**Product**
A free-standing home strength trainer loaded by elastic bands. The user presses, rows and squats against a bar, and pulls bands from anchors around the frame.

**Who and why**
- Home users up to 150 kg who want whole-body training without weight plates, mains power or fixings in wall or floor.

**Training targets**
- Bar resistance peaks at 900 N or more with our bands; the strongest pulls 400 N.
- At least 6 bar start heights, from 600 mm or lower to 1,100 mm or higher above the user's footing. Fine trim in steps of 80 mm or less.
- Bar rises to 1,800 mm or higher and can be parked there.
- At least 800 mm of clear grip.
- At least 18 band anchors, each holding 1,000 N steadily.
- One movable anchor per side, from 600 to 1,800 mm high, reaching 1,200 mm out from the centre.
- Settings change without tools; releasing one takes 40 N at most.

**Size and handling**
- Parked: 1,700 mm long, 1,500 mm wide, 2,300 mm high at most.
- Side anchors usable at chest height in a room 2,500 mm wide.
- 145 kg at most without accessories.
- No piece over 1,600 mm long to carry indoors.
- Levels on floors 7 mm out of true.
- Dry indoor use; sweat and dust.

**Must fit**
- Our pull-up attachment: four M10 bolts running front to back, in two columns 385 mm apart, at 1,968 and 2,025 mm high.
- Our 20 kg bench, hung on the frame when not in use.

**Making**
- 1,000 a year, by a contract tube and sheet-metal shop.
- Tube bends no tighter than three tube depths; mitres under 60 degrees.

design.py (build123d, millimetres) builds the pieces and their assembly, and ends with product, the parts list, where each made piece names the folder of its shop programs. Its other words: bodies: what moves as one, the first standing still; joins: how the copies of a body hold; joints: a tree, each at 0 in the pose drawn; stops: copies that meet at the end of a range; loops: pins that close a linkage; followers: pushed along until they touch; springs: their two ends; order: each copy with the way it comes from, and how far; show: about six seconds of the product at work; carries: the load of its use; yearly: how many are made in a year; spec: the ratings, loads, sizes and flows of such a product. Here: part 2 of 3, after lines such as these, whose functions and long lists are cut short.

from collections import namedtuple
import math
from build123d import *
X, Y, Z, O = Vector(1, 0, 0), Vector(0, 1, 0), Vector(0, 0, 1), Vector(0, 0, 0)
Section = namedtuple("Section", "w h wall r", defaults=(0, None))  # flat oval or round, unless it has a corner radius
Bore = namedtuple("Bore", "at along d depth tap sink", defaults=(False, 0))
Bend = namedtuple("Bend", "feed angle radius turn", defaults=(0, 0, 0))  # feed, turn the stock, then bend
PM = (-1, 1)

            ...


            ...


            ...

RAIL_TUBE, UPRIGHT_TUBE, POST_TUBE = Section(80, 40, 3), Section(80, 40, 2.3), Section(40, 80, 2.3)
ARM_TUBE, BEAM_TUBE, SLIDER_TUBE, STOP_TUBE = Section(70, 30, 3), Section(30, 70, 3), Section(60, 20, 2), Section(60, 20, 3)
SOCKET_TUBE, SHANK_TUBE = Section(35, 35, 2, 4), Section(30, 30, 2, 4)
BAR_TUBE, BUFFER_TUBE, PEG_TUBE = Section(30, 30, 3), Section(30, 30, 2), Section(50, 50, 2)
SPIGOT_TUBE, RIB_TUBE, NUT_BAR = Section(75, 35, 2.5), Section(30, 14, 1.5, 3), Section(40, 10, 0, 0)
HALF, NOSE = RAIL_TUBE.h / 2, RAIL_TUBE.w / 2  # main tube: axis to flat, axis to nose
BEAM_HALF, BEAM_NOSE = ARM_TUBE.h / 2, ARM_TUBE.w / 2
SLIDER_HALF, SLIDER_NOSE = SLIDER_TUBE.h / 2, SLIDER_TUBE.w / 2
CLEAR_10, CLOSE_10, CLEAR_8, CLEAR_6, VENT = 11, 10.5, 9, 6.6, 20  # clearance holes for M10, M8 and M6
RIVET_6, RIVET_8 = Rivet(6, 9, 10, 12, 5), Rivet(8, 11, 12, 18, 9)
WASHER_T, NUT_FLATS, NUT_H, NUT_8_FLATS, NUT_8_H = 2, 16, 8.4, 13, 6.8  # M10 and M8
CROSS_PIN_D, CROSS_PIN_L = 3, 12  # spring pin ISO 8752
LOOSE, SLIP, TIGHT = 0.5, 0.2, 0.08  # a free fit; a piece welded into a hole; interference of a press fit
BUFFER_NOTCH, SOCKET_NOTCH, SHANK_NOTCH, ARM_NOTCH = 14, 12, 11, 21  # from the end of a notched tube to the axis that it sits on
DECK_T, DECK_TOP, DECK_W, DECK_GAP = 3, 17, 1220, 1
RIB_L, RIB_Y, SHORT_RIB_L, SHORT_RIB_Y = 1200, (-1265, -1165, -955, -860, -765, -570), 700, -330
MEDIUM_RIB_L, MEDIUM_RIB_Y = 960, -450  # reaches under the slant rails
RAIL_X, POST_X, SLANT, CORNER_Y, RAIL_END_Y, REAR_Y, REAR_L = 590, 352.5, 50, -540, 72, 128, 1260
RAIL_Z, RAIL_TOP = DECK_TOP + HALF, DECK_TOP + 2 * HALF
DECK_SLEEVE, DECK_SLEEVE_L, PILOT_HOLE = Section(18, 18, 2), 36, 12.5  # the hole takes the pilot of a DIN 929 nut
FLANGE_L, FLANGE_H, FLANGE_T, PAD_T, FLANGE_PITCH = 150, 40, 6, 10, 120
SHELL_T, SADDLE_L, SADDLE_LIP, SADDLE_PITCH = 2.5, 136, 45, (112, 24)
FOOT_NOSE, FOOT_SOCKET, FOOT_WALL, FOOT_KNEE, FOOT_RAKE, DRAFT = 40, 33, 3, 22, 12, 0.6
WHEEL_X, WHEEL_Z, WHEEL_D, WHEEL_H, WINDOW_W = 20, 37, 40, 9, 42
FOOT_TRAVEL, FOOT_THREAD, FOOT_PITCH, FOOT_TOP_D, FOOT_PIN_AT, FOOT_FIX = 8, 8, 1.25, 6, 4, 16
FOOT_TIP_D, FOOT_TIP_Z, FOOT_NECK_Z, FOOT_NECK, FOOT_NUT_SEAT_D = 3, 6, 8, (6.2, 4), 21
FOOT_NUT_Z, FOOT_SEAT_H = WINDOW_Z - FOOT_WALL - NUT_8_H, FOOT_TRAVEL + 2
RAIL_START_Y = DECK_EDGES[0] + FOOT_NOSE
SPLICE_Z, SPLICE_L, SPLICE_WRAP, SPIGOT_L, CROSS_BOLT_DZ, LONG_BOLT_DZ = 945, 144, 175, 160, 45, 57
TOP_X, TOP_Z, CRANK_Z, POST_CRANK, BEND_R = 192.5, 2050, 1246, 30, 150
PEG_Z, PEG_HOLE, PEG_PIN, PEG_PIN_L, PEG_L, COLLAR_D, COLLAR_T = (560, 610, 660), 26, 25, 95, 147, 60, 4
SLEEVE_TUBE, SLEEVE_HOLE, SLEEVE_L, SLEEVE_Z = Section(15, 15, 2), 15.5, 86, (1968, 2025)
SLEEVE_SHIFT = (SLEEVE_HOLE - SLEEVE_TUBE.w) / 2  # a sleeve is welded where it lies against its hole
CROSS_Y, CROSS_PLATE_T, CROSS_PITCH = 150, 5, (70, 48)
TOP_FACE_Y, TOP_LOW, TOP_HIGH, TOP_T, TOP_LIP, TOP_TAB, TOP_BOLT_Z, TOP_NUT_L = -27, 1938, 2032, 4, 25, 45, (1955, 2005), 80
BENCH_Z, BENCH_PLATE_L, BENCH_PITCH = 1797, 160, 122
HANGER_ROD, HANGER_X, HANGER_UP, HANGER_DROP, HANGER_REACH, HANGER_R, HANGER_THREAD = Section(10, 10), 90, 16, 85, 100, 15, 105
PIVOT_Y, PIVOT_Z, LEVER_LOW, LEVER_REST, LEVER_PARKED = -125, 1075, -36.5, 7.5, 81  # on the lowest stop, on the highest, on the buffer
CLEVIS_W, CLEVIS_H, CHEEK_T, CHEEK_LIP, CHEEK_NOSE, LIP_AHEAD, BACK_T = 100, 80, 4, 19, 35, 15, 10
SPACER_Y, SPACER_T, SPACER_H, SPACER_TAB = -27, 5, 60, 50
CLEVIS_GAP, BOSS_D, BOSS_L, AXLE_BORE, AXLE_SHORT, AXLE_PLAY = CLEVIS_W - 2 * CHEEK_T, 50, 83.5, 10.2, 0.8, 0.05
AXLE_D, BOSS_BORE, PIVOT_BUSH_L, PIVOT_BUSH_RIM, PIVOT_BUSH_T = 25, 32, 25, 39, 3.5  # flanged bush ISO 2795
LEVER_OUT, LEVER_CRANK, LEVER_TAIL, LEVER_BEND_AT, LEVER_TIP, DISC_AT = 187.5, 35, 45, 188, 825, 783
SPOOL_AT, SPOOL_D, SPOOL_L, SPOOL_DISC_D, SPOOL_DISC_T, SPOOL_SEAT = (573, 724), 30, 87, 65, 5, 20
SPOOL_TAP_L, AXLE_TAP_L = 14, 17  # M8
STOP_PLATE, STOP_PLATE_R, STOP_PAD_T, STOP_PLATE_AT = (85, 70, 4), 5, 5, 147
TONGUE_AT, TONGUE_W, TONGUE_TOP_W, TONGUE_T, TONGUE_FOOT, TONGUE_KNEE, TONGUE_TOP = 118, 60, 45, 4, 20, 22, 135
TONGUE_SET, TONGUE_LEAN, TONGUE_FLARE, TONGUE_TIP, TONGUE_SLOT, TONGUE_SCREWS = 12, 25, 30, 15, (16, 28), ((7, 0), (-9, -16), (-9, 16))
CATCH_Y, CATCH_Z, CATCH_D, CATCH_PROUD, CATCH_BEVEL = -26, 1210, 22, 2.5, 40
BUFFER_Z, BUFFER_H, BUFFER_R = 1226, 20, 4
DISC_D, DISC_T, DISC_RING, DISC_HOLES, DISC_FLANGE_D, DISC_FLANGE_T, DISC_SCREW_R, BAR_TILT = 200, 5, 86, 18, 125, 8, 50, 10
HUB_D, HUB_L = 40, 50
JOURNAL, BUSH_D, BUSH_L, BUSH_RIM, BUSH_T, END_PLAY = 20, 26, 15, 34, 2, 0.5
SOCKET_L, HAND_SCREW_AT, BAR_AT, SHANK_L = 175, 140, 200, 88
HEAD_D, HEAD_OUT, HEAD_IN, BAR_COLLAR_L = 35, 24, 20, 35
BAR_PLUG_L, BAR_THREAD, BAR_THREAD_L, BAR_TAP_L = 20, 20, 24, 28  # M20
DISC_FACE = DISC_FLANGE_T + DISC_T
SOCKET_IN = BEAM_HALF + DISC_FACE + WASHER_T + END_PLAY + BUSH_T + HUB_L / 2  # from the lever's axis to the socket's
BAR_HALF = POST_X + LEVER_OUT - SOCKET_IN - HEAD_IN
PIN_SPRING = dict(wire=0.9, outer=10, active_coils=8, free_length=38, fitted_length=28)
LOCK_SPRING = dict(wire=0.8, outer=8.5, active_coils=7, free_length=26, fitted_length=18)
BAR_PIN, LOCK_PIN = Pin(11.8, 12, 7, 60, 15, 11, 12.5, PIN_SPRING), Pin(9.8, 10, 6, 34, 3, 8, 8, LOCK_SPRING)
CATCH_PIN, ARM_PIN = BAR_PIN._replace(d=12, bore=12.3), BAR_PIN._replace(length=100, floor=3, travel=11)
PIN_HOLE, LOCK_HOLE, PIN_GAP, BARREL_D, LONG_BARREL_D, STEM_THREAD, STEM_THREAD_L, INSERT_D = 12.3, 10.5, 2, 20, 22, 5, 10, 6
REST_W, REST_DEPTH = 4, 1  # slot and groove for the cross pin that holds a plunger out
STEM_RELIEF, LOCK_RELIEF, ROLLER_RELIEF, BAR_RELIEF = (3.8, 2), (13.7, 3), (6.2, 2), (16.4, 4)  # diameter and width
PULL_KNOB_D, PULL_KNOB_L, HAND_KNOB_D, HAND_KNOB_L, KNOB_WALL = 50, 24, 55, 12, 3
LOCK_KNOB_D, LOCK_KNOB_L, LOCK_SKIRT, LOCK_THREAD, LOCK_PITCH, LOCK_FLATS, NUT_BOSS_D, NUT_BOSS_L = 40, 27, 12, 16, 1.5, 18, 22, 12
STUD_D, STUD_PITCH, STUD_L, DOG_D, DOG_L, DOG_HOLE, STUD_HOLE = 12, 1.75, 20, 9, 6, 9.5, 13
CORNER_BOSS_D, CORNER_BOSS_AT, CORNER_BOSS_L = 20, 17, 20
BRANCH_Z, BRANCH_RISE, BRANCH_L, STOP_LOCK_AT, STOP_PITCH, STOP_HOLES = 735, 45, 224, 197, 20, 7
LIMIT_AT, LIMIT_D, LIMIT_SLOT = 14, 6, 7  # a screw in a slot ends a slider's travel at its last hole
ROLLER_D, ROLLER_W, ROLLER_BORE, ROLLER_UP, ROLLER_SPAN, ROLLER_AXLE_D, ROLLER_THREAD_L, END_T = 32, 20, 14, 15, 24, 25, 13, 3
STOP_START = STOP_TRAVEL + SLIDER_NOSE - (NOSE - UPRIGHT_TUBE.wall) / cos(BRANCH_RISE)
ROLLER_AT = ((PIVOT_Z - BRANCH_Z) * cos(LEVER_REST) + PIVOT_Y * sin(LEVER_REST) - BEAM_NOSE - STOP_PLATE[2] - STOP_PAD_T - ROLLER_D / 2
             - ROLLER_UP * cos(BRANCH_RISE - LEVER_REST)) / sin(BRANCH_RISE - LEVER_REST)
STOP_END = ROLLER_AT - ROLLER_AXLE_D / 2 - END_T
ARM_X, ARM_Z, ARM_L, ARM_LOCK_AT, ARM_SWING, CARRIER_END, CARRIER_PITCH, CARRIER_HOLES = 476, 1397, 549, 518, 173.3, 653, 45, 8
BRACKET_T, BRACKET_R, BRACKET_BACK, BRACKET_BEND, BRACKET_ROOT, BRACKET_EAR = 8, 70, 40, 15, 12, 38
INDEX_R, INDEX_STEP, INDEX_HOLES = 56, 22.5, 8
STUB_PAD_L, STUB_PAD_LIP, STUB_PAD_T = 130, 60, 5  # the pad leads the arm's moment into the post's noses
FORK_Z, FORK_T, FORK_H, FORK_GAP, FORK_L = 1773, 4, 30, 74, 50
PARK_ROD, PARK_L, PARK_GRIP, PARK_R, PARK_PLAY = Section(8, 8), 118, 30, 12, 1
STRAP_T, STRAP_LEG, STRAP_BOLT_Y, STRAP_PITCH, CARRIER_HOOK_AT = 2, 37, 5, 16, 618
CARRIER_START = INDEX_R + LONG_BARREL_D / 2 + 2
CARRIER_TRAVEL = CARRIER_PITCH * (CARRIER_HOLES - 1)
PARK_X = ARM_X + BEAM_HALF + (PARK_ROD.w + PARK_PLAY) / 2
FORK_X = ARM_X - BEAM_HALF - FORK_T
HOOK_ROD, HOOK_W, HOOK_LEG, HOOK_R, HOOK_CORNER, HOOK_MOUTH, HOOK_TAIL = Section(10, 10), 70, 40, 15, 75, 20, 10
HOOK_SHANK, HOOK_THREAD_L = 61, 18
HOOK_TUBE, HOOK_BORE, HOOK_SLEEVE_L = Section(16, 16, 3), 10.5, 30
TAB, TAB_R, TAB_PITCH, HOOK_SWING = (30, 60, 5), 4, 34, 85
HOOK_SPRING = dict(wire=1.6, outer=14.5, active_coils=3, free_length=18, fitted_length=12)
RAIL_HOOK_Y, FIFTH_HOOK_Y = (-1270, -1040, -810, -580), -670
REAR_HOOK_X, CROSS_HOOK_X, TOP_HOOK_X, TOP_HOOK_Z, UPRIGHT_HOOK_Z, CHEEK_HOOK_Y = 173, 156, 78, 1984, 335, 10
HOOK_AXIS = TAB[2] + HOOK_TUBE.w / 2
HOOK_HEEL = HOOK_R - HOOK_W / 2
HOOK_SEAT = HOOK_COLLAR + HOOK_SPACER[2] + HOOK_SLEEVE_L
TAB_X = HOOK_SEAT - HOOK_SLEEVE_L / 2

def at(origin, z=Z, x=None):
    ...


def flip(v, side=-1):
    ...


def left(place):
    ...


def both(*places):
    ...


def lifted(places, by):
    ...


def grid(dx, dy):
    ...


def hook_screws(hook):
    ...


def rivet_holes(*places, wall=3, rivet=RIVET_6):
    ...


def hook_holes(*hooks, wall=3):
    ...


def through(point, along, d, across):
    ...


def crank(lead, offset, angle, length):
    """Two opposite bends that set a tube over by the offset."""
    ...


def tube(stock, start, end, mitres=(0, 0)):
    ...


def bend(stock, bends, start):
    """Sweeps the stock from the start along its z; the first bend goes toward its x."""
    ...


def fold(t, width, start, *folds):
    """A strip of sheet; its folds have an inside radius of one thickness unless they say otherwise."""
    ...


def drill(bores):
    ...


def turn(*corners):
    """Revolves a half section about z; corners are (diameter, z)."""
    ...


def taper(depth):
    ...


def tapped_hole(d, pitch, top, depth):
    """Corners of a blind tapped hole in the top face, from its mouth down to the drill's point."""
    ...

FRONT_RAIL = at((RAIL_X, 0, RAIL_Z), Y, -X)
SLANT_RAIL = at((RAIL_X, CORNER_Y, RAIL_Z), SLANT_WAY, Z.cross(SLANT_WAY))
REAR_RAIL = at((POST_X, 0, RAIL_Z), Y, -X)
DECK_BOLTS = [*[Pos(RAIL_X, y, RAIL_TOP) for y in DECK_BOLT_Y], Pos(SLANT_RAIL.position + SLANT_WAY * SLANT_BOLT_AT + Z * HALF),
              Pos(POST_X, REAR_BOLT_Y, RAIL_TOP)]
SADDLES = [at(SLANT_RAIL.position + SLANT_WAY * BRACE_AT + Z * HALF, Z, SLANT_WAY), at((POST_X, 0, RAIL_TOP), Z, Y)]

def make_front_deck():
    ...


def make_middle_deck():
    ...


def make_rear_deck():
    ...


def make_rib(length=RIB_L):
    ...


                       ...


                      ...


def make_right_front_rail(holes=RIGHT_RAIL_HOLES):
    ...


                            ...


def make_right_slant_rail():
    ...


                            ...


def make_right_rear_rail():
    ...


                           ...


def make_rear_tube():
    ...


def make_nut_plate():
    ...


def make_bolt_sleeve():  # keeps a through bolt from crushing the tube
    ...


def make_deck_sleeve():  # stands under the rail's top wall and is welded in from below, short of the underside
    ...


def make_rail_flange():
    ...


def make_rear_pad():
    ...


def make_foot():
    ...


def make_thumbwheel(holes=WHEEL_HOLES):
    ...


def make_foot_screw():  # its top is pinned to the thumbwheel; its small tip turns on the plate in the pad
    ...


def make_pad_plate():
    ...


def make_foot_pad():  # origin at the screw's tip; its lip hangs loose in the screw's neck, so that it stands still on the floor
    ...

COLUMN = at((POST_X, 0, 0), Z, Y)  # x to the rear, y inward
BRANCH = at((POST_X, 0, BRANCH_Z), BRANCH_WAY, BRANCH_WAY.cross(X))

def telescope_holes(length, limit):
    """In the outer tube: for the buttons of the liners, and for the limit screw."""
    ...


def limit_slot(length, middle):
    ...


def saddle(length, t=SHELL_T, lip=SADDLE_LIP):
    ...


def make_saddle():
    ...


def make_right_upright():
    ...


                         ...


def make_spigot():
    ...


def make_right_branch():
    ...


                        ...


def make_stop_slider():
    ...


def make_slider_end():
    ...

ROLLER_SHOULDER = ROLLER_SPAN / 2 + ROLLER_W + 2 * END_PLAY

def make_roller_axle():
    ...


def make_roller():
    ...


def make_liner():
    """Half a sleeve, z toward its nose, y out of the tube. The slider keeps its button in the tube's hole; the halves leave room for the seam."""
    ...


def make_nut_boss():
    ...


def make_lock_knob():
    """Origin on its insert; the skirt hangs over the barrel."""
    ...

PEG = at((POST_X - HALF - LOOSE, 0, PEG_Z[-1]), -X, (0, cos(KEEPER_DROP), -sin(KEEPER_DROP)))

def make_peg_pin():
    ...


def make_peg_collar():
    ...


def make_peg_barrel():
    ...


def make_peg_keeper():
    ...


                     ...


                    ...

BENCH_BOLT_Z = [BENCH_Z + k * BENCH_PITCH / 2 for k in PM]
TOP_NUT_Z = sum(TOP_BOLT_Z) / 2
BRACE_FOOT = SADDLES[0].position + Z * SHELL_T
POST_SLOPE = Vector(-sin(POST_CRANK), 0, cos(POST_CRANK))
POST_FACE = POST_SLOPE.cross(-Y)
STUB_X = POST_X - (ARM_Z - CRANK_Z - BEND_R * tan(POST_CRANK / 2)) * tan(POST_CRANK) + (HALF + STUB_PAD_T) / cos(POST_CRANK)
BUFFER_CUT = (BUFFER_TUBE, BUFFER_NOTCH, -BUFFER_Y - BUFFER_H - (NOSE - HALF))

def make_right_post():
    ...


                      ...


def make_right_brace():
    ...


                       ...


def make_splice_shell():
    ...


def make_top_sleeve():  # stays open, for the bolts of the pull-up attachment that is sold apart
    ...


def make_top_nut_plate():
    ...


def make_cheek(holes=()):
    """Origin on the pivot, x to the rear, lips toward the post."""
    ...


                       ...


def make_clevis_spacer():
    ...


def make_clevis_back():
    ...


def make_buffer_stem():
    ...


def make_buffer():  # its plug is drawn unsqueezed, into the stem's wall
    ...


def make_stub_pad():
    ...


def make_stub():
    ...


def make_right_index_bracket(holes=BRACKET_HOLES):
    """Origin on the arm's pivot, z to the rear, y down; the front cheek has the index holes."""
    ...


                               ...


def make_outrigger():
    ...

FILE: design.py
def make_fork():
    with BuildPart() as part:
        fold(FORK_T, FORK_H, at((FORK_T / 2, 0, 0), Y, X), Bend(FORK_GAP / 2 - FORK_T, 90), Bend(FORK_L - 2 * FORK_T))
        mirror(about=Plane.XZ)
        fillet(part.edges().filter_by(Axis.Y).group_by(Axis.X)[-1], 12)
        drill([through((PARK_X - FORK_X, 0, 0), Y, PARK_ROD.w + PARK_PLAY, FORK_GAP + 2 * FORK_T)])
    return part.part


PARK_START = at((0, 0, -PARK_L), Z, X)
PARK_BENDS = [Bend(PARK_L, 90, PARK_R), Bend(PARK_GRIP)]

def make_parking_pin():
    with BuildPart() as part:
        bend(PARK_ROD, PARK_BENDS, PARK_START)
    return part.part


# Cross members
CROSS_FACE_Y = NOSE + BACK_T
CROSS_LEG_CUT = (BEAM_TUBE, CROSS_FACE_Y + CROSS_PLATE_T, CROSS_Y, (0, -45))
CROSS_TUBE_CUT = (BEAM_TUBE, -POST_X, POST_X, (45, -45))
CROSS_TUBE_HOLES = hook_holes(*[at((BEAM_HALF, -TAB_X, k * CROSS_HOOK_X), X, Y) for k in PM])
TOP_HOOKS = [at((k * TOP_HOOK_X, TOP_FACE_Y, TOP_HOOK_Z), -Y, Z) for k in PM]
TOP_MEMBER_HOLES = hook_holes(*TOP_HOOKS, wall=TOP_T)
BENCH_HALF = TOP_X - HALF - SHELL_T
BENCH_BAR_HOLES = [through((0, 0, k * HANGER_X), Y, CLEAR_10, BEAM_TUBE.h) for k in PM]
HANGER_START = at((0, 0, BEAM_NOSE + HANGER_UP), -Z, X)
HANGER_BENDS = [Bend(BEAM_NOSE + HANGER_UP + HANGER_DROP - HANGER_R, 90, HANGER_R), Bend(HANGER_REACH - 2 * HANGER_R, 75, HANGER_R), Bend(10)]


def make_cross_plate():
    with BuildPart() as part:
        with BuildSketch():
            RectangleRounded(CLEVIS_W, CLEVIS_H, 2 * CHEEK_T)
            Circle(VENT / 2, mode=Mode.SUBTRACT)
            with GridLocations(*CROSS_PITCH, 2, 2):
                Circle(CLEAR_10 / 2, mode=Mode.SUBTRACT)
        extrude(amount=CROSS_PLATE_T)
    return part.part


def make_cross_leg():
    with BuildPart() as part:
        tube(*CROSS_LEG_CUT)
    return part.part


def make_cross_tube():
    with BuildPart() as part:
        tube(*CROSS_TUBE_CUT)
        drill(CROSS_TUBE_HOLES)
    return part.part


def make_top_member():
    half, top, y = TOP_X - HALF - 2 * TOP_T, TOP_HIGH - 2 * TOP_T, TOP_FACE_Y + TOP_T / 2
    with BuildPart() as part:
        fold(TOP_T, top - TOP_T - TOP_LOW, at((0, y, (top - TOP_T + TOP_LOW) / 2), X, Y), Bend(half, 90), Bend(TOP_TAB - 2 * TOP_T))
        mirror(about=Plane.YZ)
        fold(TOP_T, 2 * half, at((0, y, top - TOP_T), Z, Y), Bend(TOP_T, 90), Bend(TOP_LIP - 2 * TOP_T))
        drill([through((0, 0, z), X, CLEAR_10, 2 * TOP_X) for z in TOP_BOLT_Z] + TOP_MEMBER_HOLES)
    return part.part


def make_bench_bar():
    with BuildPart() as part:
        tube(BEAM_TUBE, -BENCH_HALF, BENCH_HALF)
        drill(BENCH_BAR_HOLES)
    return part.part


def make_bench_plate():
    with BuildPart() as part:
        saddle(BENCH_PLATE_L)
        with GridLocations(BENCH_PITCH / 2, 0, 3, 1):
            Hole(CLEAR_10 / 2)
    return part.part


def make_bench_hanger():
    with BuildPart() as part:
        bend(HANGER_ROD, HANGER_BENDS, HANGER_START)
    return part.part


# Levers
LEVER_WAY = Vector(0, -cos(LEVER_REST), sin(LEVER_REST))
LEVER = at((POST_X, PIVOT_Y, PIVOT_Z), LEVER_WAY, X)  # x outward, y up, z toward the tip
LEVER_START = Pos(0, 0, -LEVER_TAIL)
LEVER_BENDS = crank(LEVER_TAIL + LEVER_BEND_AT, LEVER_OUT, LEVER_CRANK, LEVER_TAIL + LEVER_TIP)
LEVER_HOLES = ([through(O, X, BOSS_D, BEAM_TUBE.w), through((LEVER_OUT, 0, DISC_AT), X, JOURNAL, BEAM_TUBE.w)]
               + [Bore((LEVER_OUT + BEAM_HALF, 0, z), -X, SPOOL_SEAT, BEAM_TUBE.wall) for z in SPOOL_AT]
               + rivet_holes(*[at((-BEAM_HALF, up, TONGUE_AT + z), -X) for up, z in TONGUE_SCREWS]))
DISC_SCREWS = PolarLocations(DISC_SCREW_R, 4).locations
DISC_FLANGE_HOLES = [Bore(p.position, Z, 6, DISC_FLANGE_T, True) for p in DISC_SCREWS]
SLOT_UP = (CATCH_Y - PIVOT_Y) * sin(LEVER_PARKED) + (CATCH_Z - PIVOT_Z) * cos(LEVER_PARKED)
AXLE_L = SOCKET_IN + BEAM_HALF + HUB_L / 2 + BUSH_T + END_PLAY


def make_right_lever():
    with BuildPart() as part:
        bend(BEAM_TUBE, LEVER_BENDS, LEVER_START)
        drill(LEVER_HOLES)
    return part.part


def make_left_lever(): return mirror(make_right_lever(), Plane.XZ)


def make_pivot_boss():
    with BuildPart() as part:
        turn((BOSS_BORE, 0), (BOSS_D - SLIP, 0), (BOSS_D - SLIP, BOSS_L / 2), (BOSS_BORE + 1, BOSS_L / 2), (BOSS_BORE, BOSS_L / 2 - 0.5))
        mirror(about=Plane.XY)
    return part.part


def make_pivot_axle():  # runs in the bushes, and goes between the cheeks with play, which the pivot bolt takes up
    d, end = AXLE_D - AXLE_PLAY, (CLEVIS_GAP - AXLE_SHORT) / 2
    with BuildPart() as part:
        turn((AXLE_BORE, 0), (d, 0), (d, end - 1), (d - 2, end), (AXLE_BORE, end))
        mirror(about=Plane.XY)
    return part.part


def make_stop_plate(t=STOP_PLATE[2]):
    with BuildPart() as part:
        with BuildSketch():
            RectangleRounded(*STOP_PLATE[:2], STOP_PLATE_R)
        extrude(amount=t)
    return part.part


def make_stop_pad(): return make_stop_plate(STOP_PAD_T)  # 80 Shore A, cushions the set-down


def make_tongue():
    """Origin on the lever's inner face, x up; it is set over to pass the post, and narrows toward its flare."""
    slope = (TONGUE_SET - 3 * TONGUE_T * (1 - cos(TONGUE_LEAN))) / sin(TONGUE_LEAN)
    neck = TONGUE_KNEE + slope * cos(TONGUE_LEAN) + 3 * TONGUE_T * sin(TONGUE_LEAN)
    with BuildPart() as part:
        fold(TONGUE_T, TONGUE_W, at((-TONGUE_FOOT, 0, TONGUE_T / 2), X, Z), Bend(TONGUE_FOOT + TONGUE_KNEE, TONGUE_LEAN),
             Bend(slope, TONGUE_LEAN, turn=180), Bend(TONGUE_TOP - neck, TONGUE_FLARE, turn=180), Bend(TONGUE_TIP))
        with BuildSketch():
            Polygon((neck, TONGUE_W / 2), (TONGUE_TOP, TONGUE_TOP_W / 2), (2 * TONGUE_TOP, TONGUE_TOP_W / 2),
                    (2 * TONGUE_TOP, TONGUE_W / 2), align=None)
            mirror(about=Plane.XZ)
            with Locations((SLOT_UP, 0)):
                Rectangle(*TONGUE_SLOT)
            with Locations(*TONGUE_SCREWS):
                Circle(CLEAR_6 / 2)
        extrude(amount=TONGUE_W, mode=Mode.SUBTRACT)
    return part.part


def make_spool():
    spigot = 2 * BEAM_TUBE.wall
    with BuildPart() as part:
        turn((0, -spigot), (SPOOL_SEAT - SLIP, -spigot), (SPOOL_SEAT - SLIP, 0), (SPOOL_D, 0), (SPOOL_D, SPOOL_L),
             *tapped_hole(8, 1.25, SPOOL_L, SPOOL_TAP_L))
    return part.part


def make_spool_disc():
    with BuildPart() as part:
        with BuildSketch():
            Circle(SPOOL_DISC_D / 2)
            Circle(9 / 2, mode=Mode.SUBTRACT)
        extrude(amount=SPOOL_DISC_T)
    return part.part


def make_disc_flange():
    with BuildPart() as part:
        with BuildSketch():
            Circle(DISC_FLANGE_D / 2)
            Circle((JOURNAL + 0.1) / 2, mode=Mode.SUBTRACT)
        extrude(amount=DISC_FLANGE_T)
        drill(DISC_FLANGE_HOLES)
    return part.part

def make_index_disc():
    with BuildPart() as part:
        with BuildSketch():
            Circle(DISC_D / 2)
            Circle((JOURNAL + 0.1) / 2, mode=Mode.SUBTRACT)
            with PolarLocations(DISC_RING, DISC_HOLES, BAR_TILT):
                Circle(PIN_HOLE / 2, mode=Mode.SUBTRACT)
            with Locations(*DISC_SCREWS):
                Circle(CLEAR_6 / 2, mode=Mode.SUBTRACT)
        extrude(amount=DISC_T)
    return part.part


def make_socket_axle():
    d = JOURNAL - SLIP
    with BuildPart() as part:
        turn((0, -4), (SPOOL_D - 2, -4), (SPOOL_D, -3), (SPOOL_D, 0), (d, 0), (d, AXLE_L - 0.5), (d - 1, AXLE_L),
             *tapped_hole(8, 1.25, AXLE_L, AXLE_TAP_L))
    return part.part

# Sockets and bar
SOCKET = LEVER * Pos(LEVER_OUT - SOCKET_IN, 0, DISC_AT) * Rot(-BAR_TILT, 0, 0)  # x outward, y up, z toward the bar
CORNER = Vector(-1, 1, 0).normalized()
SHANK_CORNER = math.sqrt(2) * (SHANK_TUBE.w / 2 - SHANK_TUBE.r) + SHANK_TUBE.r
SOCKET_CORNER = math.sqrt(2) * SOCKET_TUBE.w / 2
SOCKET_CUT = (SOCKET_TUBE, SOCKET_NOTCH, SOCKET_L)
SOCKET_HOLES = [through(O, X, HUB_D, HUB_D), through((0, 0, DISC_RING), X, BARREL_D, SOCKET_TUBE.w),
                Bore(CORNER * SOCKET_CORNER + Z * HAND_SCREW_AT, -CORNER, STUD_HOLE, 12)]
SHANK_CUT = (SHANK_TUBE, -SHANK_L, -SHANK_NOTCH)
SHANK_HOLES = [through(O, X, HEAD_D, HEAD_D)] + [Bore(flip(way, 1) * SHANK_CORNER + Z * (HAND_SCREW_AT - BAR_AT), -way, DOG_HOLE, 9)
                                                 for way in (CORNER, Vector(-1, -1, 0).normalized())]
BAR_PLUG_D = BAR_TUBE.w - 2 * BAR_TUBE.wall - SLIP


def make_hub():
    with BuildPart() as part:
        turn((BUSH_D, -HUB_L / 2), (HUB_D - SLIP, -HUB_L / 2), (HUB_D - SLIP, HUB_L / 2), (BUSH_D, HUB_L / 2))
    return part.part


def make_bush():
    with BuildPart() as part:
        turn((JOURNAL, -BUSH_L), (BUSH_D + TIGHT, -BUSH_L), (BUSH_D + TIGHT, 0), (BUSH_RIM, 0), (BUSH_RIM, BUSH_T), (JOURNAL, BUSH_T))
    return part.part


def make_right_socket():
    with BuildPart() as part:
        tube(*SOCKET_CUT)
        drill(SOCKET_HOLES)
    return part.part


def make_left_socket(): return mirror(make_right_socket(), Plane.XZ)


def make_corner_boss():
    """Origin on the socket's axis; the vee sits on the socket's corner."""
    top = CORNER_BOSS_AT + CORNER_BOSS_L
    with BuildPart() as part:
        turn((STUD_D, CORNER_BOSS_AT), (CORNER_BOSS_D, CORNER_BOSS_AT), (CORNER_BOSS_D, top), (STUD_D, top))
        Box(SOCKET_L, SOCKET_TUBE.w, SOCKET_TUBE.h, rotation=(45, 0, 0), mode=Mode.SUBTRACT)
    return part.part


def make_shank():
    with BuildPart() as part:
        tube(*SHANK_CUT)
        drill(SHANK_HOLES)
    return part.part


def make_bar():
    with BuildPart() as part:
        tube(BAR_TUBE, -BAR_HALF, BAR_HALF - BAR_COLLAR_L)
    return part.part


def make_plain_head():
    end = HEAD_IN + BAR_PLUG_L
    with BuildPart() as part:
        turn((0, -HEAD_OUT), (HEAD_D - 4, -HEAD_OUT), (HEAD_D, 2 - HEAD_OUT), (HEAD_D, HEAD_IN), (BAR_PLUG_D, HEAD_IN),
             (BAR_PLUG_D, end - 1), (BAR_PLUG_D - 2, end), (0, end))
    return part.part


def make_screw_head():
    (relief, width), end = BAR_RELIEF, HEAD_IN + BAR_THREAD_L
    with BuildPart() as part:
        turn((0, -HEAD_OUT), (HEAD_D - 4, -HEAD_OUT), (HEAD_D, 2 - HEAD_OUT), (HEAD_D, HEAD_IN), (relief, HEAD_IN), (relief, HEAD_IN + width),
             (BAR_THREAD, HEAD_IN + width), (BAR_THREAD, end - 1.5), (BAR_THREAD - 3, end), (0, end))
    return part.part


def make_bar_collar():
    end = -BAR_COLLAR_L - BAR_PLUG_L
    with BuildPart() as part:
        turn((0, end), (BAR_PLUG_D - 2, end), (BAR_PLUG_D, end + 1), (BAR_PLUG_D, -BAR_COLLAR_L), (HEAD_D, -BAR_COLLAR_L),
             (HEAD_D, -1), (HEAD_D - 2, 0), *tapped_hole(BAR_THREAD, 2.5, 0, BAR_TAP_L))
    return part.part


# Index pins, catches and locks: origin at the barrel's mouth, z toward the knob
def shoulder(pin):
    return pin.length - pin.floor - pin.spring["fitted_length"]


def bore(pin):
    """Corners of a barrel's inside, from the knob's end to the mouth; the step ends the plunger's travel."""
    step, floor, hole, room = shoulder(pin) + pin.travel, pin.length - pin.floor, pin.stem + LOOSE, pin.spring["outer"] + LOOSE
    return [(hole, pin.length), (hole, floor), (room, floor), (room, step), (pin.bore, step), (pin.bore, 0)]


def barrel(pin, d):
    turn((d - SLIP, 0), (d - SLIP, pin.length), *bore(pin))


def rest(pin):
    """A slot guides the cross pin; pulled out and turned a quarter, the pin lies in the groove and holds the plunger out."""
    with Locations((0, 0, pin.length)):
        Box(CATCH_D, REST_W, pin.travel, align=(Align.MIN, Align.CENTER, Align.MAX), mode=Mode.SUBTRACT)
        Box(REST_W, CATCH_D, REST_DEPTH, align=(Align.CENTER, Align.CENTER, Align.MAX), mode=Mode.SUBTRACT)


def stem(pin):
    root, end = pin.length + STEM_RELIEF[1], pin.length + STEM_THREAD_L
    return [(pin.stem, shoulder(pin)), (pin.stem, pin.length), (STEM_RELIEF[0], pin.length), (STEM_RELIEF[0], root), (STEM_THREAD, root),
            (STEM_THREAD, end - 0.5), (STEM_THREAD - 1, end), (0, end)]


def plunger(pin):
    turn((0, -pin.reach), (pin.d - 3, -pin.reach), (pin.d, 2 - pin.reach), (pin.d, shoulder(pin)), *stem(pin))


CROSS_PIN_Z = BAR_PIN.length - BAR_PIN.travel + LOOSE + CROSS_PIN_D / 2
STEM_HOLES = [through((0, 0, CROSS_PIN_Z), X, CROSS_PIN_D, BAR_PIN.stem)]
CATCH_BAR = Section(CATCH_PIN.d, CATCH_PIN.d)
CATCH_NOSE = CATCH_PIN.d / 2 * tan(CATCH_BEVEL) - CATCH_PIN.reach


def make_short_barrel():
    with BuildPart() as part:
        barrel(BAR_PIN, BARREL_D)
        rest(BAR_PIN)
    return part.part


def make_long_barrel():
    with BuildPart() as part:
        barrel(ARM_PIN, LONG_BARREL_D)
    return part.part


def make_catch_barrel():
    with BuildPart() as part:
        barrel(CATCH_PIN, CATCH_D)
        rest(CATCH_PIN)
    return part.part


def make_lock_barrel():
    relief, width = LOCK_RELIEF
    with BuildPart() as part:
        hexagon(LOCK_FLATS, LOCK_PIN.length)
        with BuildSketch(Plane.XZ):
            Polygon((LOCK_THREAD / 2 - 1, 0), (LOCK_FLATS, 0), (LOCK_FLATS, NUT_BOSS_L), (relief / 2, NUT_BOSS_L), (relief / 2, NUT_BOSS_L - width),
                    (LOCK_THREAD / 2, NUT_BOSS_L - width), (LOCK_THREAD / 2, 1), align=None)
            Polygon((0, 0), *[(d / 2, z) for d, z in bore(LOCK_PIN)[::-1]], (0, LOCK_PIN.length), align=None)
        revolve(axis=Axis.Z, mode=Mode.SUBTRACT)
    return part.part


def make_short_plunger():
    with BuildPart() as part:
        plunger(BAR_PIN)
        drill(STEM_HOLES)
    return part.part


def make_long_plunger(pin=ARM_PIN):
    with BuildPart() as part:
        plunger(pin)
    return part.part


def make_lock_plunger(): return make_long_plunger(LOCK_PIN)


def make_catch_bolt():
    with BuildPart() as part:
        tube(CATCH_BAR, CATCH_NOSE, shoulder(CATCH_PIN), (CATCH_BEVEL, 0))
        turn((0, shoulder(CATCH_PIN)), *stem(CATCH_PIN))
        drill(STEM_HOLES)
    return part.part


def make_pull_knob():
    neck, under = INSERT_D + 2 * KNOB_WALL, PULL_KNOB_L - KNOB_WALL
    with BuildPart() as part:
        turn((INSERT_D, 0), (neck - taper(under), 0), (neck, under), (PULL_KNOB_D, under), (PULL_KNOB_D, PULL_KNOB_L), (0, PULL_KNOB_L), (0, under),
             (STEM_THREAD - taper(STEM_THREAD_L), under), (STEM_THREAD, STEM_THREAD_L), (INSERT_D, STEM_THREAD_L))
        fillet(part.edges().group_by(Axis.Z)[-1], KNOB_WALL / 2)
    return part.part


def make_spring(spring):
    with BuildPart() as part:
        tube(Section(spring["outer"], spring["outer"], spring["wire"]), 0, spring["fitted_length"])
    return part.part


def make_pin_spring(): return make_spring(PIN_SPRING)
def make_lock_spring(): return make_spring(LOCK_SPRING)
def make_hook_spring(): return make_spring(HOOK_SPRING)


# Swing arms
ARM = at((ARM_X, 0, ARM_Z), Z, Y)  # x to the rear, y inward
ARM_CUT = (ARM_TUBE, ARM_NOTCH, ARM_L)
CARRIER_LIMIT = CARRIER_START + LIMIT_AT + CARRIER_TRAVEL
CARRIER_SLOT = (CARRIER_TRAVEL + LIMIT_D, CARRIER_LIMIT - CARRIER_TRAVEL / 2)
ARM_HOLES = [through(O, X, BOSS_D, ARM_TUBE.w), through((0, 0, INDEX_R), X, LONG_BARREL_D, ARM_TUBE.w),
             Bore((BEAM_NOSE, 0, ARM_LOCK_AT), -X, NUT_BOSS_D, 12), *telescope_holes(ARM_L, CARRIER_LIMIT)]
STRAP_AT = CARRIER_HOOK_AT + TAB_X
CARRIER_BORES = ([Bore((SLIDER_NOSE, 0, ARM_LOCK_AT - k * CARRIER_PITCH), -X, LOCK_HOLE, 5) for k in range(CARRIER_HOLES)]
                 + [through((STRAP_BOLT_Y, 0, STRAP_AT + k * STRAP_PITCH / 2), Y, CLEAR_6, SLIDER_TUBE.h) for k in PM])


def make_swing_arm():
    with BuildPart() as part:
        tube(*ARM_CUT)
        drill(ARM_HOLES)
    return part.part


def make_carrier():
    with BuildPart() as part:
        tube(SLIDER_TUBE, CARRIER_START, CARRIER_END)
        drill(CARRIER_BORES)
        limit_slot(*CARRIER_SLOT)
    return part.part


def make_hook_strap():
    with BuildPart() as part:
        fold(STRAP_T, HOOK_SLEEVE_L, at((SLIDER_HALF - SLIDER_NOSE + STRAP_LEG, SLIDER_HALF + STRAP_T / 2, 0), -X, -Y),
             Bend(STRAP_LEG, 180, SLIDER_HALF), Bend(STRAP_LEG))
        drill([through((STRAP_BOLT_Y, 0, k * STRAP_PITCH / 2), Y, CLEAR_6, 2 * SLIDER_TUBE.h) for k in PM])
    return part.part


# Band hooks: origin on the face that carries the hook, x along its pivot toward the nut
HOOK_START = at((HOOK_HEEL + HOOK_SHANK, 0, HOOK_AXIS), -X, Z)
HOOK_BOW = (HOOK_W / 2 - HOOK_R * (1 - cos(HOOK_CORNER))) / cos(HOOK_CORNER)
HOOK_BENDS = [Bend(HOOK_SHANK, 90, HOOK_R), Bend(HOOK_LEG, HOOK_CORNER, HOOK_R), Bend(0, 180 - 2 * HOOK_CORNER, HOOK_BOW),
              Bend(0, HOOK_CORNER, HOOK_R), Bend(HOOK_LEG - HOOK_MOUTH, 90, HOOK_R), Bend(HOOK_TAIL)]


def make_hook_loop():
    with BuildPart() as part:
        bend(HOOK_ROD, HOOK_BENDS, HOOK_START)
    return part.part


def make_hook_sleeve():
    with BuildPart() as part:
        tube(HOOK_TUBE, 0, HOOK_SLEEVE_L)
        Hole(HOOK_BORE / 2)
    return part.part


def make_hook_tab():
    with BuildPart() as part:
        with BuildSketch():
            RectangleRounded(*TAB[:2], TAB_R)
            with GridLocations(0, TAB_PITCH, 1, 2):
                Circle(CLEAR_8 / 2, mode=Mode.SUBTRACT)
        extrude(amount=TAB[2])
    return part.part


# Standard parts
def hexagon(flats, height):
    with BuildSketch() as sketch:
        RegularPolygon(flats / 2, 6, major_radius=False)
    extrude(sketch.sketch, height)


def hex_bolt(d, length):
    with BuildPart() as part:
        hexagon(NUT_FLATS, 6.4)
        turn((0, -length), (d, -length), (d, 0), (0, 0))
    return part.part


def button_screw(d, length):
    head, height = 1.75 * d, 0.55 * d
    with BuildPart() as part:
        turn((0, -length), (d, -length), (d, 0), (head, 0), (head, 0.15 * height), (0.9 * head, 0.4 * height), (0.7 * d, height), (0, height))
    return part.part


def nut(d, flats, height, collar=0):
    with BuildPart() as part:
        hexagon(flats, height)
        if collar:
            turn((0, height), (flats - 1, height), (0.8 * flats, height + collar), (0, height + collar))
        Hole(d / 2)
    return part.part


def ring(bore, d, height):
    with BuildPart() as part:
        turn((bore, 0), (d, 0), (d, height), (bore, height))
    return part.part


def rivet_nut(rivet):  # the collar that folds out behind the wall is left off
    thread, d, head, length, start = rivet
    with BuildPart() as part:
        turn((thread + 1, 0), (head, 0), (d, (d - head) / 2), (d, -length), (thread, -length), (thread, -start), (thread + 1, -start))
    return part.part


def weld_nut():  # DIN 929 M10
    with BuildPart() as part:
        hexagon(17, 8)
        turn((0, 8), (PILOT_HOLE - 0.1, 8), (PILOT_HOLE - 0.1, 9.15), (0, 9.15))
        Hole(10 / 2)
    return part.part


def pivot_bush():
    d, end = BOSS_BORE + 0.04, PIVOT_BUSH_T - PIVOT_BUSH_L
    with BuildPart() as part:
        turn((AXLE_D, end), (d, end), (d, 0), (PIVOT_BUSH_RIM, 0), (PIVOT_BUSH_RIM, PIVOT_BUSH_T), (AXLE_D, PIVOT_BUSH_T))
    return part.part


def cross_pin():  # drawn solid, as fitted
    with BuildPart() as part:
        Cylinder(CROSS_PIN_D / 2, CROSS_PIN_L)
    return part.part


def curved_washer(r):
    with BuildPart() as part:
        turn((10.5, -r / 2), (20, -r / 2), (20, WASHER_T), (10.5, WASHER_T))
        with Locations((0, 0, -r)):
            Cylinder(r, 2 * r, rotation=(0, 90, 0), mode=Mode.SUBTRACT)
    return part.part


# Where the copies stand
FEET = both(at((RAIL_X, RAIL_START_Y, 0), Z, -Y), at((REAR_L / 2, REAR_Y, 0), Z, X))
FOOT_SCREWS = [p * Pos(WHEEL_X, 0) for p in FEET]
FOOT_FIXES = [p * at((-FOOT_FIX, 0, DECK_TOP), -Z, X) for p in FEET]
SADDLE_BOLTS = both(*[p * Pos(x, y, SHELL_T) for p in SADDLES for x, y in grid(*SADDLE_PITCH)])
FLANGE_BOLTS = both(*[at((POST_X + k * FLANGE_PITCH / 2, RAIL_END_Y, RAIL_Z), -Y) for k in PM])
CROSS_BOLTS = both(*[at((POST_X + x, CROSS_FACE_Y + CROSS_PLATE_T, PIVOT_Z + z), Y) for x, z in grid(*CROSS_PITCH)])
TOP_BOLTS = both(*[at((TOP_X - HALF - TOP_T, 0, z), -X) for z in TOP_BOLT_Z])
BENCH_BOLTS, BENCH_NUTS = [both(*[at((x, 0, z), k * X) for z in BENCH_BOLT_Z]) for x, k in ((BENCH_HALF, -1), (TOP_X + HALF, 1))]
SPLICE_BOLTS, SPLICE_NUTS = [both(*[at((POST_X + j * (HALF + SHELL_T), 0, SPLICE_Z + k * CROSS_BOLT_DZ), j * X) for k in PM]) for j in (1, -1)]
LONG_BOLTS, LONG_NUTS = [both(*[at((POST_X, j * (NOSE + SHELL_T), SPLICE_Z + k * LONG_BOLT_DZ), j * Y, Z) for k in PM]) for j in (1, -1)]
HANGER_SEATS = [both(at((HANGER_X, 0, BENCH_Z + k * BEAM_NOSE), k * Z, X)) for k in PM]
PIVOTS = [at((k * POST_X, PIVOT_Y, PIVOT_Z), X) for k in PM] + [at((k * ARM_X, 0, ARM_Z), -Y) for k in PM]
PIVOT_ENDS = [p * Rot(a, 0, 0) for p in PIVOTS for a in (0, 180)]
PIVOT_SEATS = lifted(PIVOT_ENDS[:4], CLEVIS_W / 2) + lifted(PIVOT_ENDS[4:], CLEVIS_GAP / 2 + BRACKET_T)

ROLLER_AXLE = BRANCH * at((ROLLER_UP, 0, ROLLER_AT), Y, Z)
ROLLER_ENDS = both(ROLLER_AXLE, ROLLER_AXLE * Rot(180, 0, 0))
LOCKS = (both(BRANCH * at((0, ARM_TUBE.wall - BEAM_HALF, STOP_LOCK_AT), -Y, Z))
         + both(ARM * at((BEAM_NOSE - ARM_TUBE.wall, 0, ARM_LOCK_AT), X, Z)))
MOUTHS = both(BRANCH * Pos(0, 0, BRANCH_L)) + both(ARM * Pos(0, 0, ARM_L))
LINERS = [p * at(O, k * X, k * Y) for p in MOUTHS for k in PM]

LIMIT_SCREWS = both(BRANCH * at((0, BEAM_HALF, STOP_START + LIMIT_AT), Y, Z)) + [p * at((0, BEAM_HALF, CARRIER_LIMIT), Y, Z) for p in both(ARM)]
STOP_PLATES = both(LEVER * at((0, -BEAM_NOSE, STOP_PLATE_AT), -Y, Z))
SPOOLS = both(*[LEVER * at((LEVER_OUT + BEAM_HALF, 0, z), X, Z) for z in SPOOL_AT])
TONGUE = LEVER * at((-BEAM_HALF, 0, TONGUE_AT), -X, Y)
TONGUE_FIXES = both(*[TONGUE * Pos(x, y) for x, y in TONGUE_SCREWS])
DISC = LEVER * at((LEVER_OUT - BEAM_HALF, 0, DISC_AT), -X, Z)
HUB = SOCKET * at(O, -X, Z)
HAND_SCREW = SOCKET * at((0, 0, HAND_SCREW_AT), CORNER, Z)
BAR_END = SOCKET * at((0, 0, BAR_AT), -X, Z)
BAR = at((0, BAR_END.position.Y, BAR_END.position.Z), X)
SOCKET_PINS = both(SOCKET * at((SOCKET_IN - BEAM_HALF - DISC_FACE - PIN_GAP, 0, DISC_RING), -X, Z))
ARM_PINS = both(ARM * at((PIN_GAP - CLEVIS_GAP / 2, 0, INDEX_R), X, Z))
CATCHES = both(at((POST_X - HALF - CATCH_PROUD, CATCH_Y, CATCH_Z), X, (0, PIVOT_Z - CATCH_Z, CATCH_Y - PIVOT_Y)))  # the bevel faces the tongue's arc
PINS = [(pin, p) for pin, places in ((BAR_PIN, SOCKET_PINS), (CATCH_PIN, CATCHES), (ARM_PIN, ARM_PINS), (LOCK_PIN, LOCKS)) for p in places]
PIN_ENDS, PIN_SPRINGS = [p * Pos(0, 0, pin.length) for pin, p in PINS], [p * Pos(0, 0, shoulder(pin)) for pin, p in PINS]
CROSS_PINS = ([p * at((CROSS_PIN_D, 0, CROSS_PIN_Z), X, Z) for p in SOCKET_PINS + CATCHES]
              + [p * at(Z * (WHEEL_Z + FOOT_PIN_AT), -X, Z) for p in FOOT_SCREWS])
BUFFER = at((POST_X, HALF - NOSE, BUFFER_Z), -Y, Z)
PARKING_PINS = both(at((PARK_X, -FORK_GAP / 2 - FORK_T, FORK_Z), -Y, -Z))
STRAP_BOLTS = both(*[ARM * at((STRAP_BOLT_Y, -SLIDER_HALF - STRAP_T, STRAP_AT + k * STRAP_PITCH / 2), -Y, Z) for k in PM])
SCREWED_HOOKS = [*both(*[at((RAIL_X, y, RAIL_TOP), Z, -X) for y in RAIL_HOOK_Y]), at((RAIL_X, FIFTH_HOOK_Y, RAIL_TOP), Z, X),
                 *both(at((REAR_HOOK_X, REAR_Y, RAIL_TOP), Z, -X), at((POST_X - HALF, 0, UPRIGHT_HOOK_Z), -X, Z),
                       at((POST_X + CLEVIS_W / 2, CHEEK_HOOK_Y, PIVOT_Z - TAB_X), X, Z),
                       at((CROSS_HOOK_X, CROSS_Y - BEAM_HALF, PIVOT_Z - TAB_X), -Y, Z)),
                 *TOP_HOOKS]
HOOKS = both(ARM * at((TAB[2] - SLIDER_NOSE - STRAP_T, 0, CARRIER_HOOK_AT), -X, Z)) + SCREWED_HOOKS
HOOK_FIXES = [p for h in SCREWED_HOOKS for p in hook_screws(h)]
HOOK_SEATS = [p * at((HOOK_SEAT, 0, HOOK_AXIS), X, Y) for p in HOOKS]


def copies(piece, places):
    return [place * piece for place in places]


if __name__ == "__main__":
    washer, short_bolt, small_screw = ring(10.5, 20, WASHER_T), hex_bolt(10, 20), button_screw(6, 16)
    plain_nut, lock_nut = nut(10, NUT_FLATS, NUT_H), nut(10, NUT_FLATS, NUT_H, 3)
    assembly = Compound(children=[
        Location() * make_front_deck(),  # Front deck-1
        Location() * make_middle_deck(),  # Middle deck-1
        Location() * make_rear_deck(),  # Rear deck-1
        *copies(make_rib(), [at((0, y, RIB_TUBE.h / 2), X, Y) for y in RIB_Y]),  # Rib
        at((0, MEDIUM_RIB_Y, RIB_TUBE.h / 2), X, Y) * make_medium_rib(),  # Medium rib-1
        at((0, SHORT_RIB_Y, RIB_TUBE.h / 2), X, Y) * make_short_rib(),  # Short rib-1
        *copies(weld_nut(), lifted(both(*DECK_BOLTS), -2 * HALF - DECK_T - 8)),  # Weld nut
        left(FRONT_RAIL) * make_left_front_rail(),  # Left front rail-1
        FRONT_RAIL * make_right_front_rail(),  # Right front rail-1
        left(SLANT_RAIL) * make_left_slant_rail(),  # Left slant rail-1
        SLANT_RAIL * make_right_slant_rail(),  # Right slant rail-1
        left(REAR_RAIL) * make_left_rear_rail(),  # Left rear rail-1
        REAR_RAIL * make_right_rear_rail(),  # Right rear rail-1
        *copies(make_nut_plate(), both(*[p * at((0, 0, -RAIL_TUBE.wall - NUT_BAR.h / 2), X, Y) for p in SADDLES])),  # Nut plate
        *copies(make_deck_sleeve(), lifted(both(*DECK_BOLTS), -RAIL_TUBE.wall)),  # Deck sleeve
        *copies(make_bolt_sleeve(), [p * Pos(SLEEVE_SHIFT, 0) for p in BENCH_NUTS]),  # Bolt sleeve
        *copies(make_rail_flange(), both(at((POST_X, RAIL_END_Y, RAIL_Z), Y, X))),  # Rail flange
        at((0, REAR_Y, RAIL_Z), -X, -Y) * make_rear_tube(),  # Rear tube-1
        *copies(make_rear_pad(), both(at((POST_X, REAR_Y - NOSE, RAIL_Z), -Y, X))),  # Rear pad
        *copies(washer, both(*DECK_BOLTS)),  # Deck washer
        *copies(hex_bolt(10, 55), lifted(both(*DECK_BOLTS), WASHER_T)),  # Deck bolt
        *copies(washer, FLANGE_BOLTS),  # Flange washer
        *copies(short_bolt, lifted(FLANGE_BOLTS, WASHER_T)),  # Flange bolt
        *copies(make_foot(), FEET),  # Foot
        *copies(make_thumbwheel(), lifted(FOOT_SCREWS, WHEEL_Z)),  # Thumbwheel
        *copies(nut(8, NUT_8_FLATS, NUT_8_H), lifted(FOOT_SCREWS, FOOT_NUT_Z)),  # Foot nut
        *copies(make_foot_pad(), lifted(FOOT_SCREWS, FOOT_TIP_Z)),  # Foot pad
        *copies(make_pad_plate(), lifted(FOOT_SCREWS, FOOT_TIP_Z)),  # Pad plate
        *copies(make_foot_screw(), FOOT_SCREWS),  # Foot screw
        *copies(small_screw, lifted(FOOT_FIXES, FOOT_WALL)),  # Foot fixing screw
        *copies(rivet_nut(RIVET_6), FOOT_FIXES + TONGUE_FIXES),  # Rivet nut
        *copies(make_saddle(), both(*SADDLES)),  # Saddle
        *copies(washer, SADDLE_BOLTS),  # Saddle washer
        *copies(short_bolt, lifted(SADDLE_BOLTS, WASHER_T)),  # Saddle bolt
        left(COLUMN) * make_left_upright(),  # Left upright-1
        COLUMN * make_right_upright(),  # Right upright-1
        *copies(make_spigot(), both(COLUMN * Pos(0, 0, SPLICE_Z))),  # Spigot
        left(BRANCH) * make_left_branch(),  # Left branch-1
        BRANCH * make_right_branch(),  # Right branch-1
        *copies(make_stop_slider(), [left(BRANCH) * Rot(0, 0, 180), BRANCH]),  # Stop slider
        *copies(make_slider_end(), both(BRANCH * Pos(0, 0, STOP_END))),  # Slider end
        *copies(make_roller_axle(), both(ROLLER_AXLE)),  # Roller axle
        *copies(make_roller(), lifted(ROLLER_ENDS, ROLLER_SPAN / 2 + END_PLAY)),  # Roller
        *copies(ring(8.4, 24, WASHER_T), lifted(ROLLER_ENDS, ROLLER_SHOULDER)),  # Roller washer
        *copies(nut(8, NUT_8_FLATS, NUT_8_H, 2.4), lifted(ROLLER_ENDS, ROLLER_SHOULDER + WASHER_T)),  # Roller nut
        *copies(make_liner(), LINERS),  # Liner
        *copies(button_screw(LIMIT_D, 10), LIMIT_SCREWS),  # Limit screw
        *copies(make_nut_boss(), LOCKS),  # Nut boss
        *copies(make_lock_barrel(), LOCKS),  # Lock barrel
        *copies(make_lock_plunger(), LOCKS),  # Lock plunger
        *copies(make_lock_spring(), PIN_SPRINGS[6:]),  # Lock spring
        *copies(make_lock_knob(), PIN_ENDS[6:]),  # Lock knob
        *copies(make_peg_pin(), both(PEG)),  # Peg pin
        *copies(make_peg_collar(), both(PEG)),  # Peg collar
        *copies(make_peg_barrel(), both(PEG)),  # Peg barrel
        *copies(make_peg_keeper(), both(PEG)),  # Peg keeper
        *copies(make_peg_cap(), lifted(both(PEG), PEG_L)),  # Peg cap
        left(at(BRACE_FOOT, Z, Y)) * make_left_brace(),  # Left brace-1
        at(BRACE_FOOT, Z, Y) * make_right_brace(),  # Right brace-1
        *copies(make_splice_shell(), both(*[at((POST_X + k * HALF, 0, SPLICE_Z), k * X, -k * Y) for k in (1, -1)])),  # Splice shell
        *copies(washer, SPLICE_BOLTS + SPLICE_NUTS),  # Splice washer
        *copies(curved_washer(HALF + SHELL_T), LONG_BOLTS + LONG_NUTS),  # Curved washer
        *copies(hex_bolt(10, 65), lifted(SPLICE_BOLTS, WASHER_T)),  # Splice bolt
        *copies(hex_bolt(10, 100), lifted(LONG_BOLTS, WASHER_T)),  # Long bolt
        *copies(lock_nut, lifted(SPLICE_NUTS, WASHER_T)),  # Splice nut
        *copies(plain_nut, lifted(LONG_NUTS, WASHER_T)),  # Long bolt nut
        left(COLUMN) * make_left_post(),  # Left post-1
        COLUMN * make_right_post(),  # Right post-1
        *copies(make_post_cap(), both(Pos(TOP_X, 0, TOP_Z))),  # Post cap
        *copies(make_top_sleeve(), both(*[at((TOP_X, 0, z - SLEEVE_SHIFT), Y) for z in SLEEVE_Z])),  # Top sleeve
        *copies(make_top_nut_plate(), both(at((TOP_X - HALF + POST_TUBE.wall + NUT_BAR.h / 2, 0, TOP_NUT_Z), Z, Y))),  # Top nut plate
        *copies(make_cheek(), both(at((POST_X - CLEVIS_W / 2, PIVOT_Y, PIVOT_Z), X, Y))),  # Cheek
        *copies(make_hook_cheek(), both(at((POST_X + CLEVIS_W / 2, PIVOT_Y, PIVOT_Z), -X, Y))),  # Hook cheek
        *copies(make_clevis_spacer(), both(*[at((POST_X, SPACER_Y, PIVOT_Z), Y, k * X) for k in PM])),  # Clevis spacer
        *copies(make_clevis_back(), both(at((POST_X, NOSE, PIVOT_Z), Y, X))),  # Clevis back
        *copies(make_buffer_stem(), both(BUFFER)),  # Buffer stem
        *copies(make_buffer(), lifted(both(BUFFER), BUFFER_CUT[2])),  # Buffer
        *copies(make_catch_barrel(), CATCHES),  # Catch barrel
        *copies(make_catch_bolt(), CATCHES),  # Catch bolt
        *copies(make_stub_pad(), both(at(Vector(STUB_X, 0, ARM_Z) - POST_FACE * STUB_PAD_T, POST_FACE, POST_SLOPE))),  # Stub pad
        *copies(make_stub(), both(at((STUB_X, 0, ARM_Z), X, Z))),  # Stub
        left(at(ARM.position, Y, X)) * make_left_index_bracket(),  # Left index bracket-1
        at(ARM.position, Y, X) * make_right_index_bracket(),  # Right index bracket-1
        *copies(make_outrigger(), both(at((TOP_X + HALF, 0, FORK_Z), X, Y))),  # Outrigger
        *copies(make_fork(), both(Pos(FORK_X, 0, FORK_Z))),  # Fork
        *copies(make_parking_pin(), PARKING_PINS),  # Parking pin

        *copies(make_cross_plate(), both(at((POST_X, CROSS_FACE_Y, PIVOT_Z), Y, X))),  # Cross plate
        *copies(make_cross_leg(), both(at((POST_X, 0, PIVOT_Z), Y, -X))),  # Cross leg
        at((0, CROSS_Y, PIVOT_Z), -X, -Y) * make_cross_tube(),  # Cross tube-1
        *copies(washer, CROSS_BOLTS),  # Cross washer
        *copies(short_bolt, lifted(CROSS_BOLTS, WASHER_T)),  # Cross bolt
        Location() * make_top_member(),  # Top member-1

        *copies(washer, TOP_BOLTS),  # Top washer
        *copies(short_bolt, lifted(TOP_BOLTS, WASHER_T)),  # Top bolt
        at((0, 0, BENCH_Z), X, Y) * make_bench_bar(),  # Bench bar-1
        *copies(make_bench_plate(), both(at((TOP_X - HALF, 0, BENCH_Z), -X, Z))),  # Bench plate
        *copies(washer, BENCH_BOLTS + BENCH_NUTS),  # Bench washer
        *copies(hex_bolt(10, 60), lifted(BENCH_BOLTS, WASHER_T)),  # Bench bolt
        *copies(lock_nut, lifted(BENCH_NUTS, WASHER_T)),  # Bench nut
        *copies(make_bench_hanger(), both(at((HANGER_X, 0, BENCH_Z), Z, -Y))),  # Bench hanger
        *copies(curved_washer(BEAM_HALF), HANGER_SEATS[0] + HANGER_SEATS[1]),  # Hanger washer
        *copies(plain_nut, lifted(HANGER_SEATS[0], WASHER_T)),  # Hanger nut
        *copies(lock_nut, lifted(HANGER_SEATS[1], WASHER_T)),  # Hanger lock nut
        *copies(make_pivot_boss(), PIVOTS),  # Pivot boss
        *copies(make_pivot_axle(), PIVOTS),  # Pivot axle
        *copies(pivot_bush(), lifted(PIVOT_ENDS, BOSS_L / 2)),  # Pivot bush
        *copies(washer, PIVOT_SEATS),  # Pivot washer
        *copies(hex_bolt(10, 120), lifted(PIVOT_SEATS[:4:2], WASHER_T)),  # Pivot bolt
        *copies(hex_bolt(10, 130), lifted(PIVOT_SEATS[4::2], WASHER_T)),  # Arm bolt
        *copies(lock_nut, lifted(PIVOT_SEATS[1::2], WASHER_T)),  # Pivot nut
        left(LEVER) * make_left_lever(),  # Left lever-1
        LEVER * make_right_lever(),  # Right lever-1
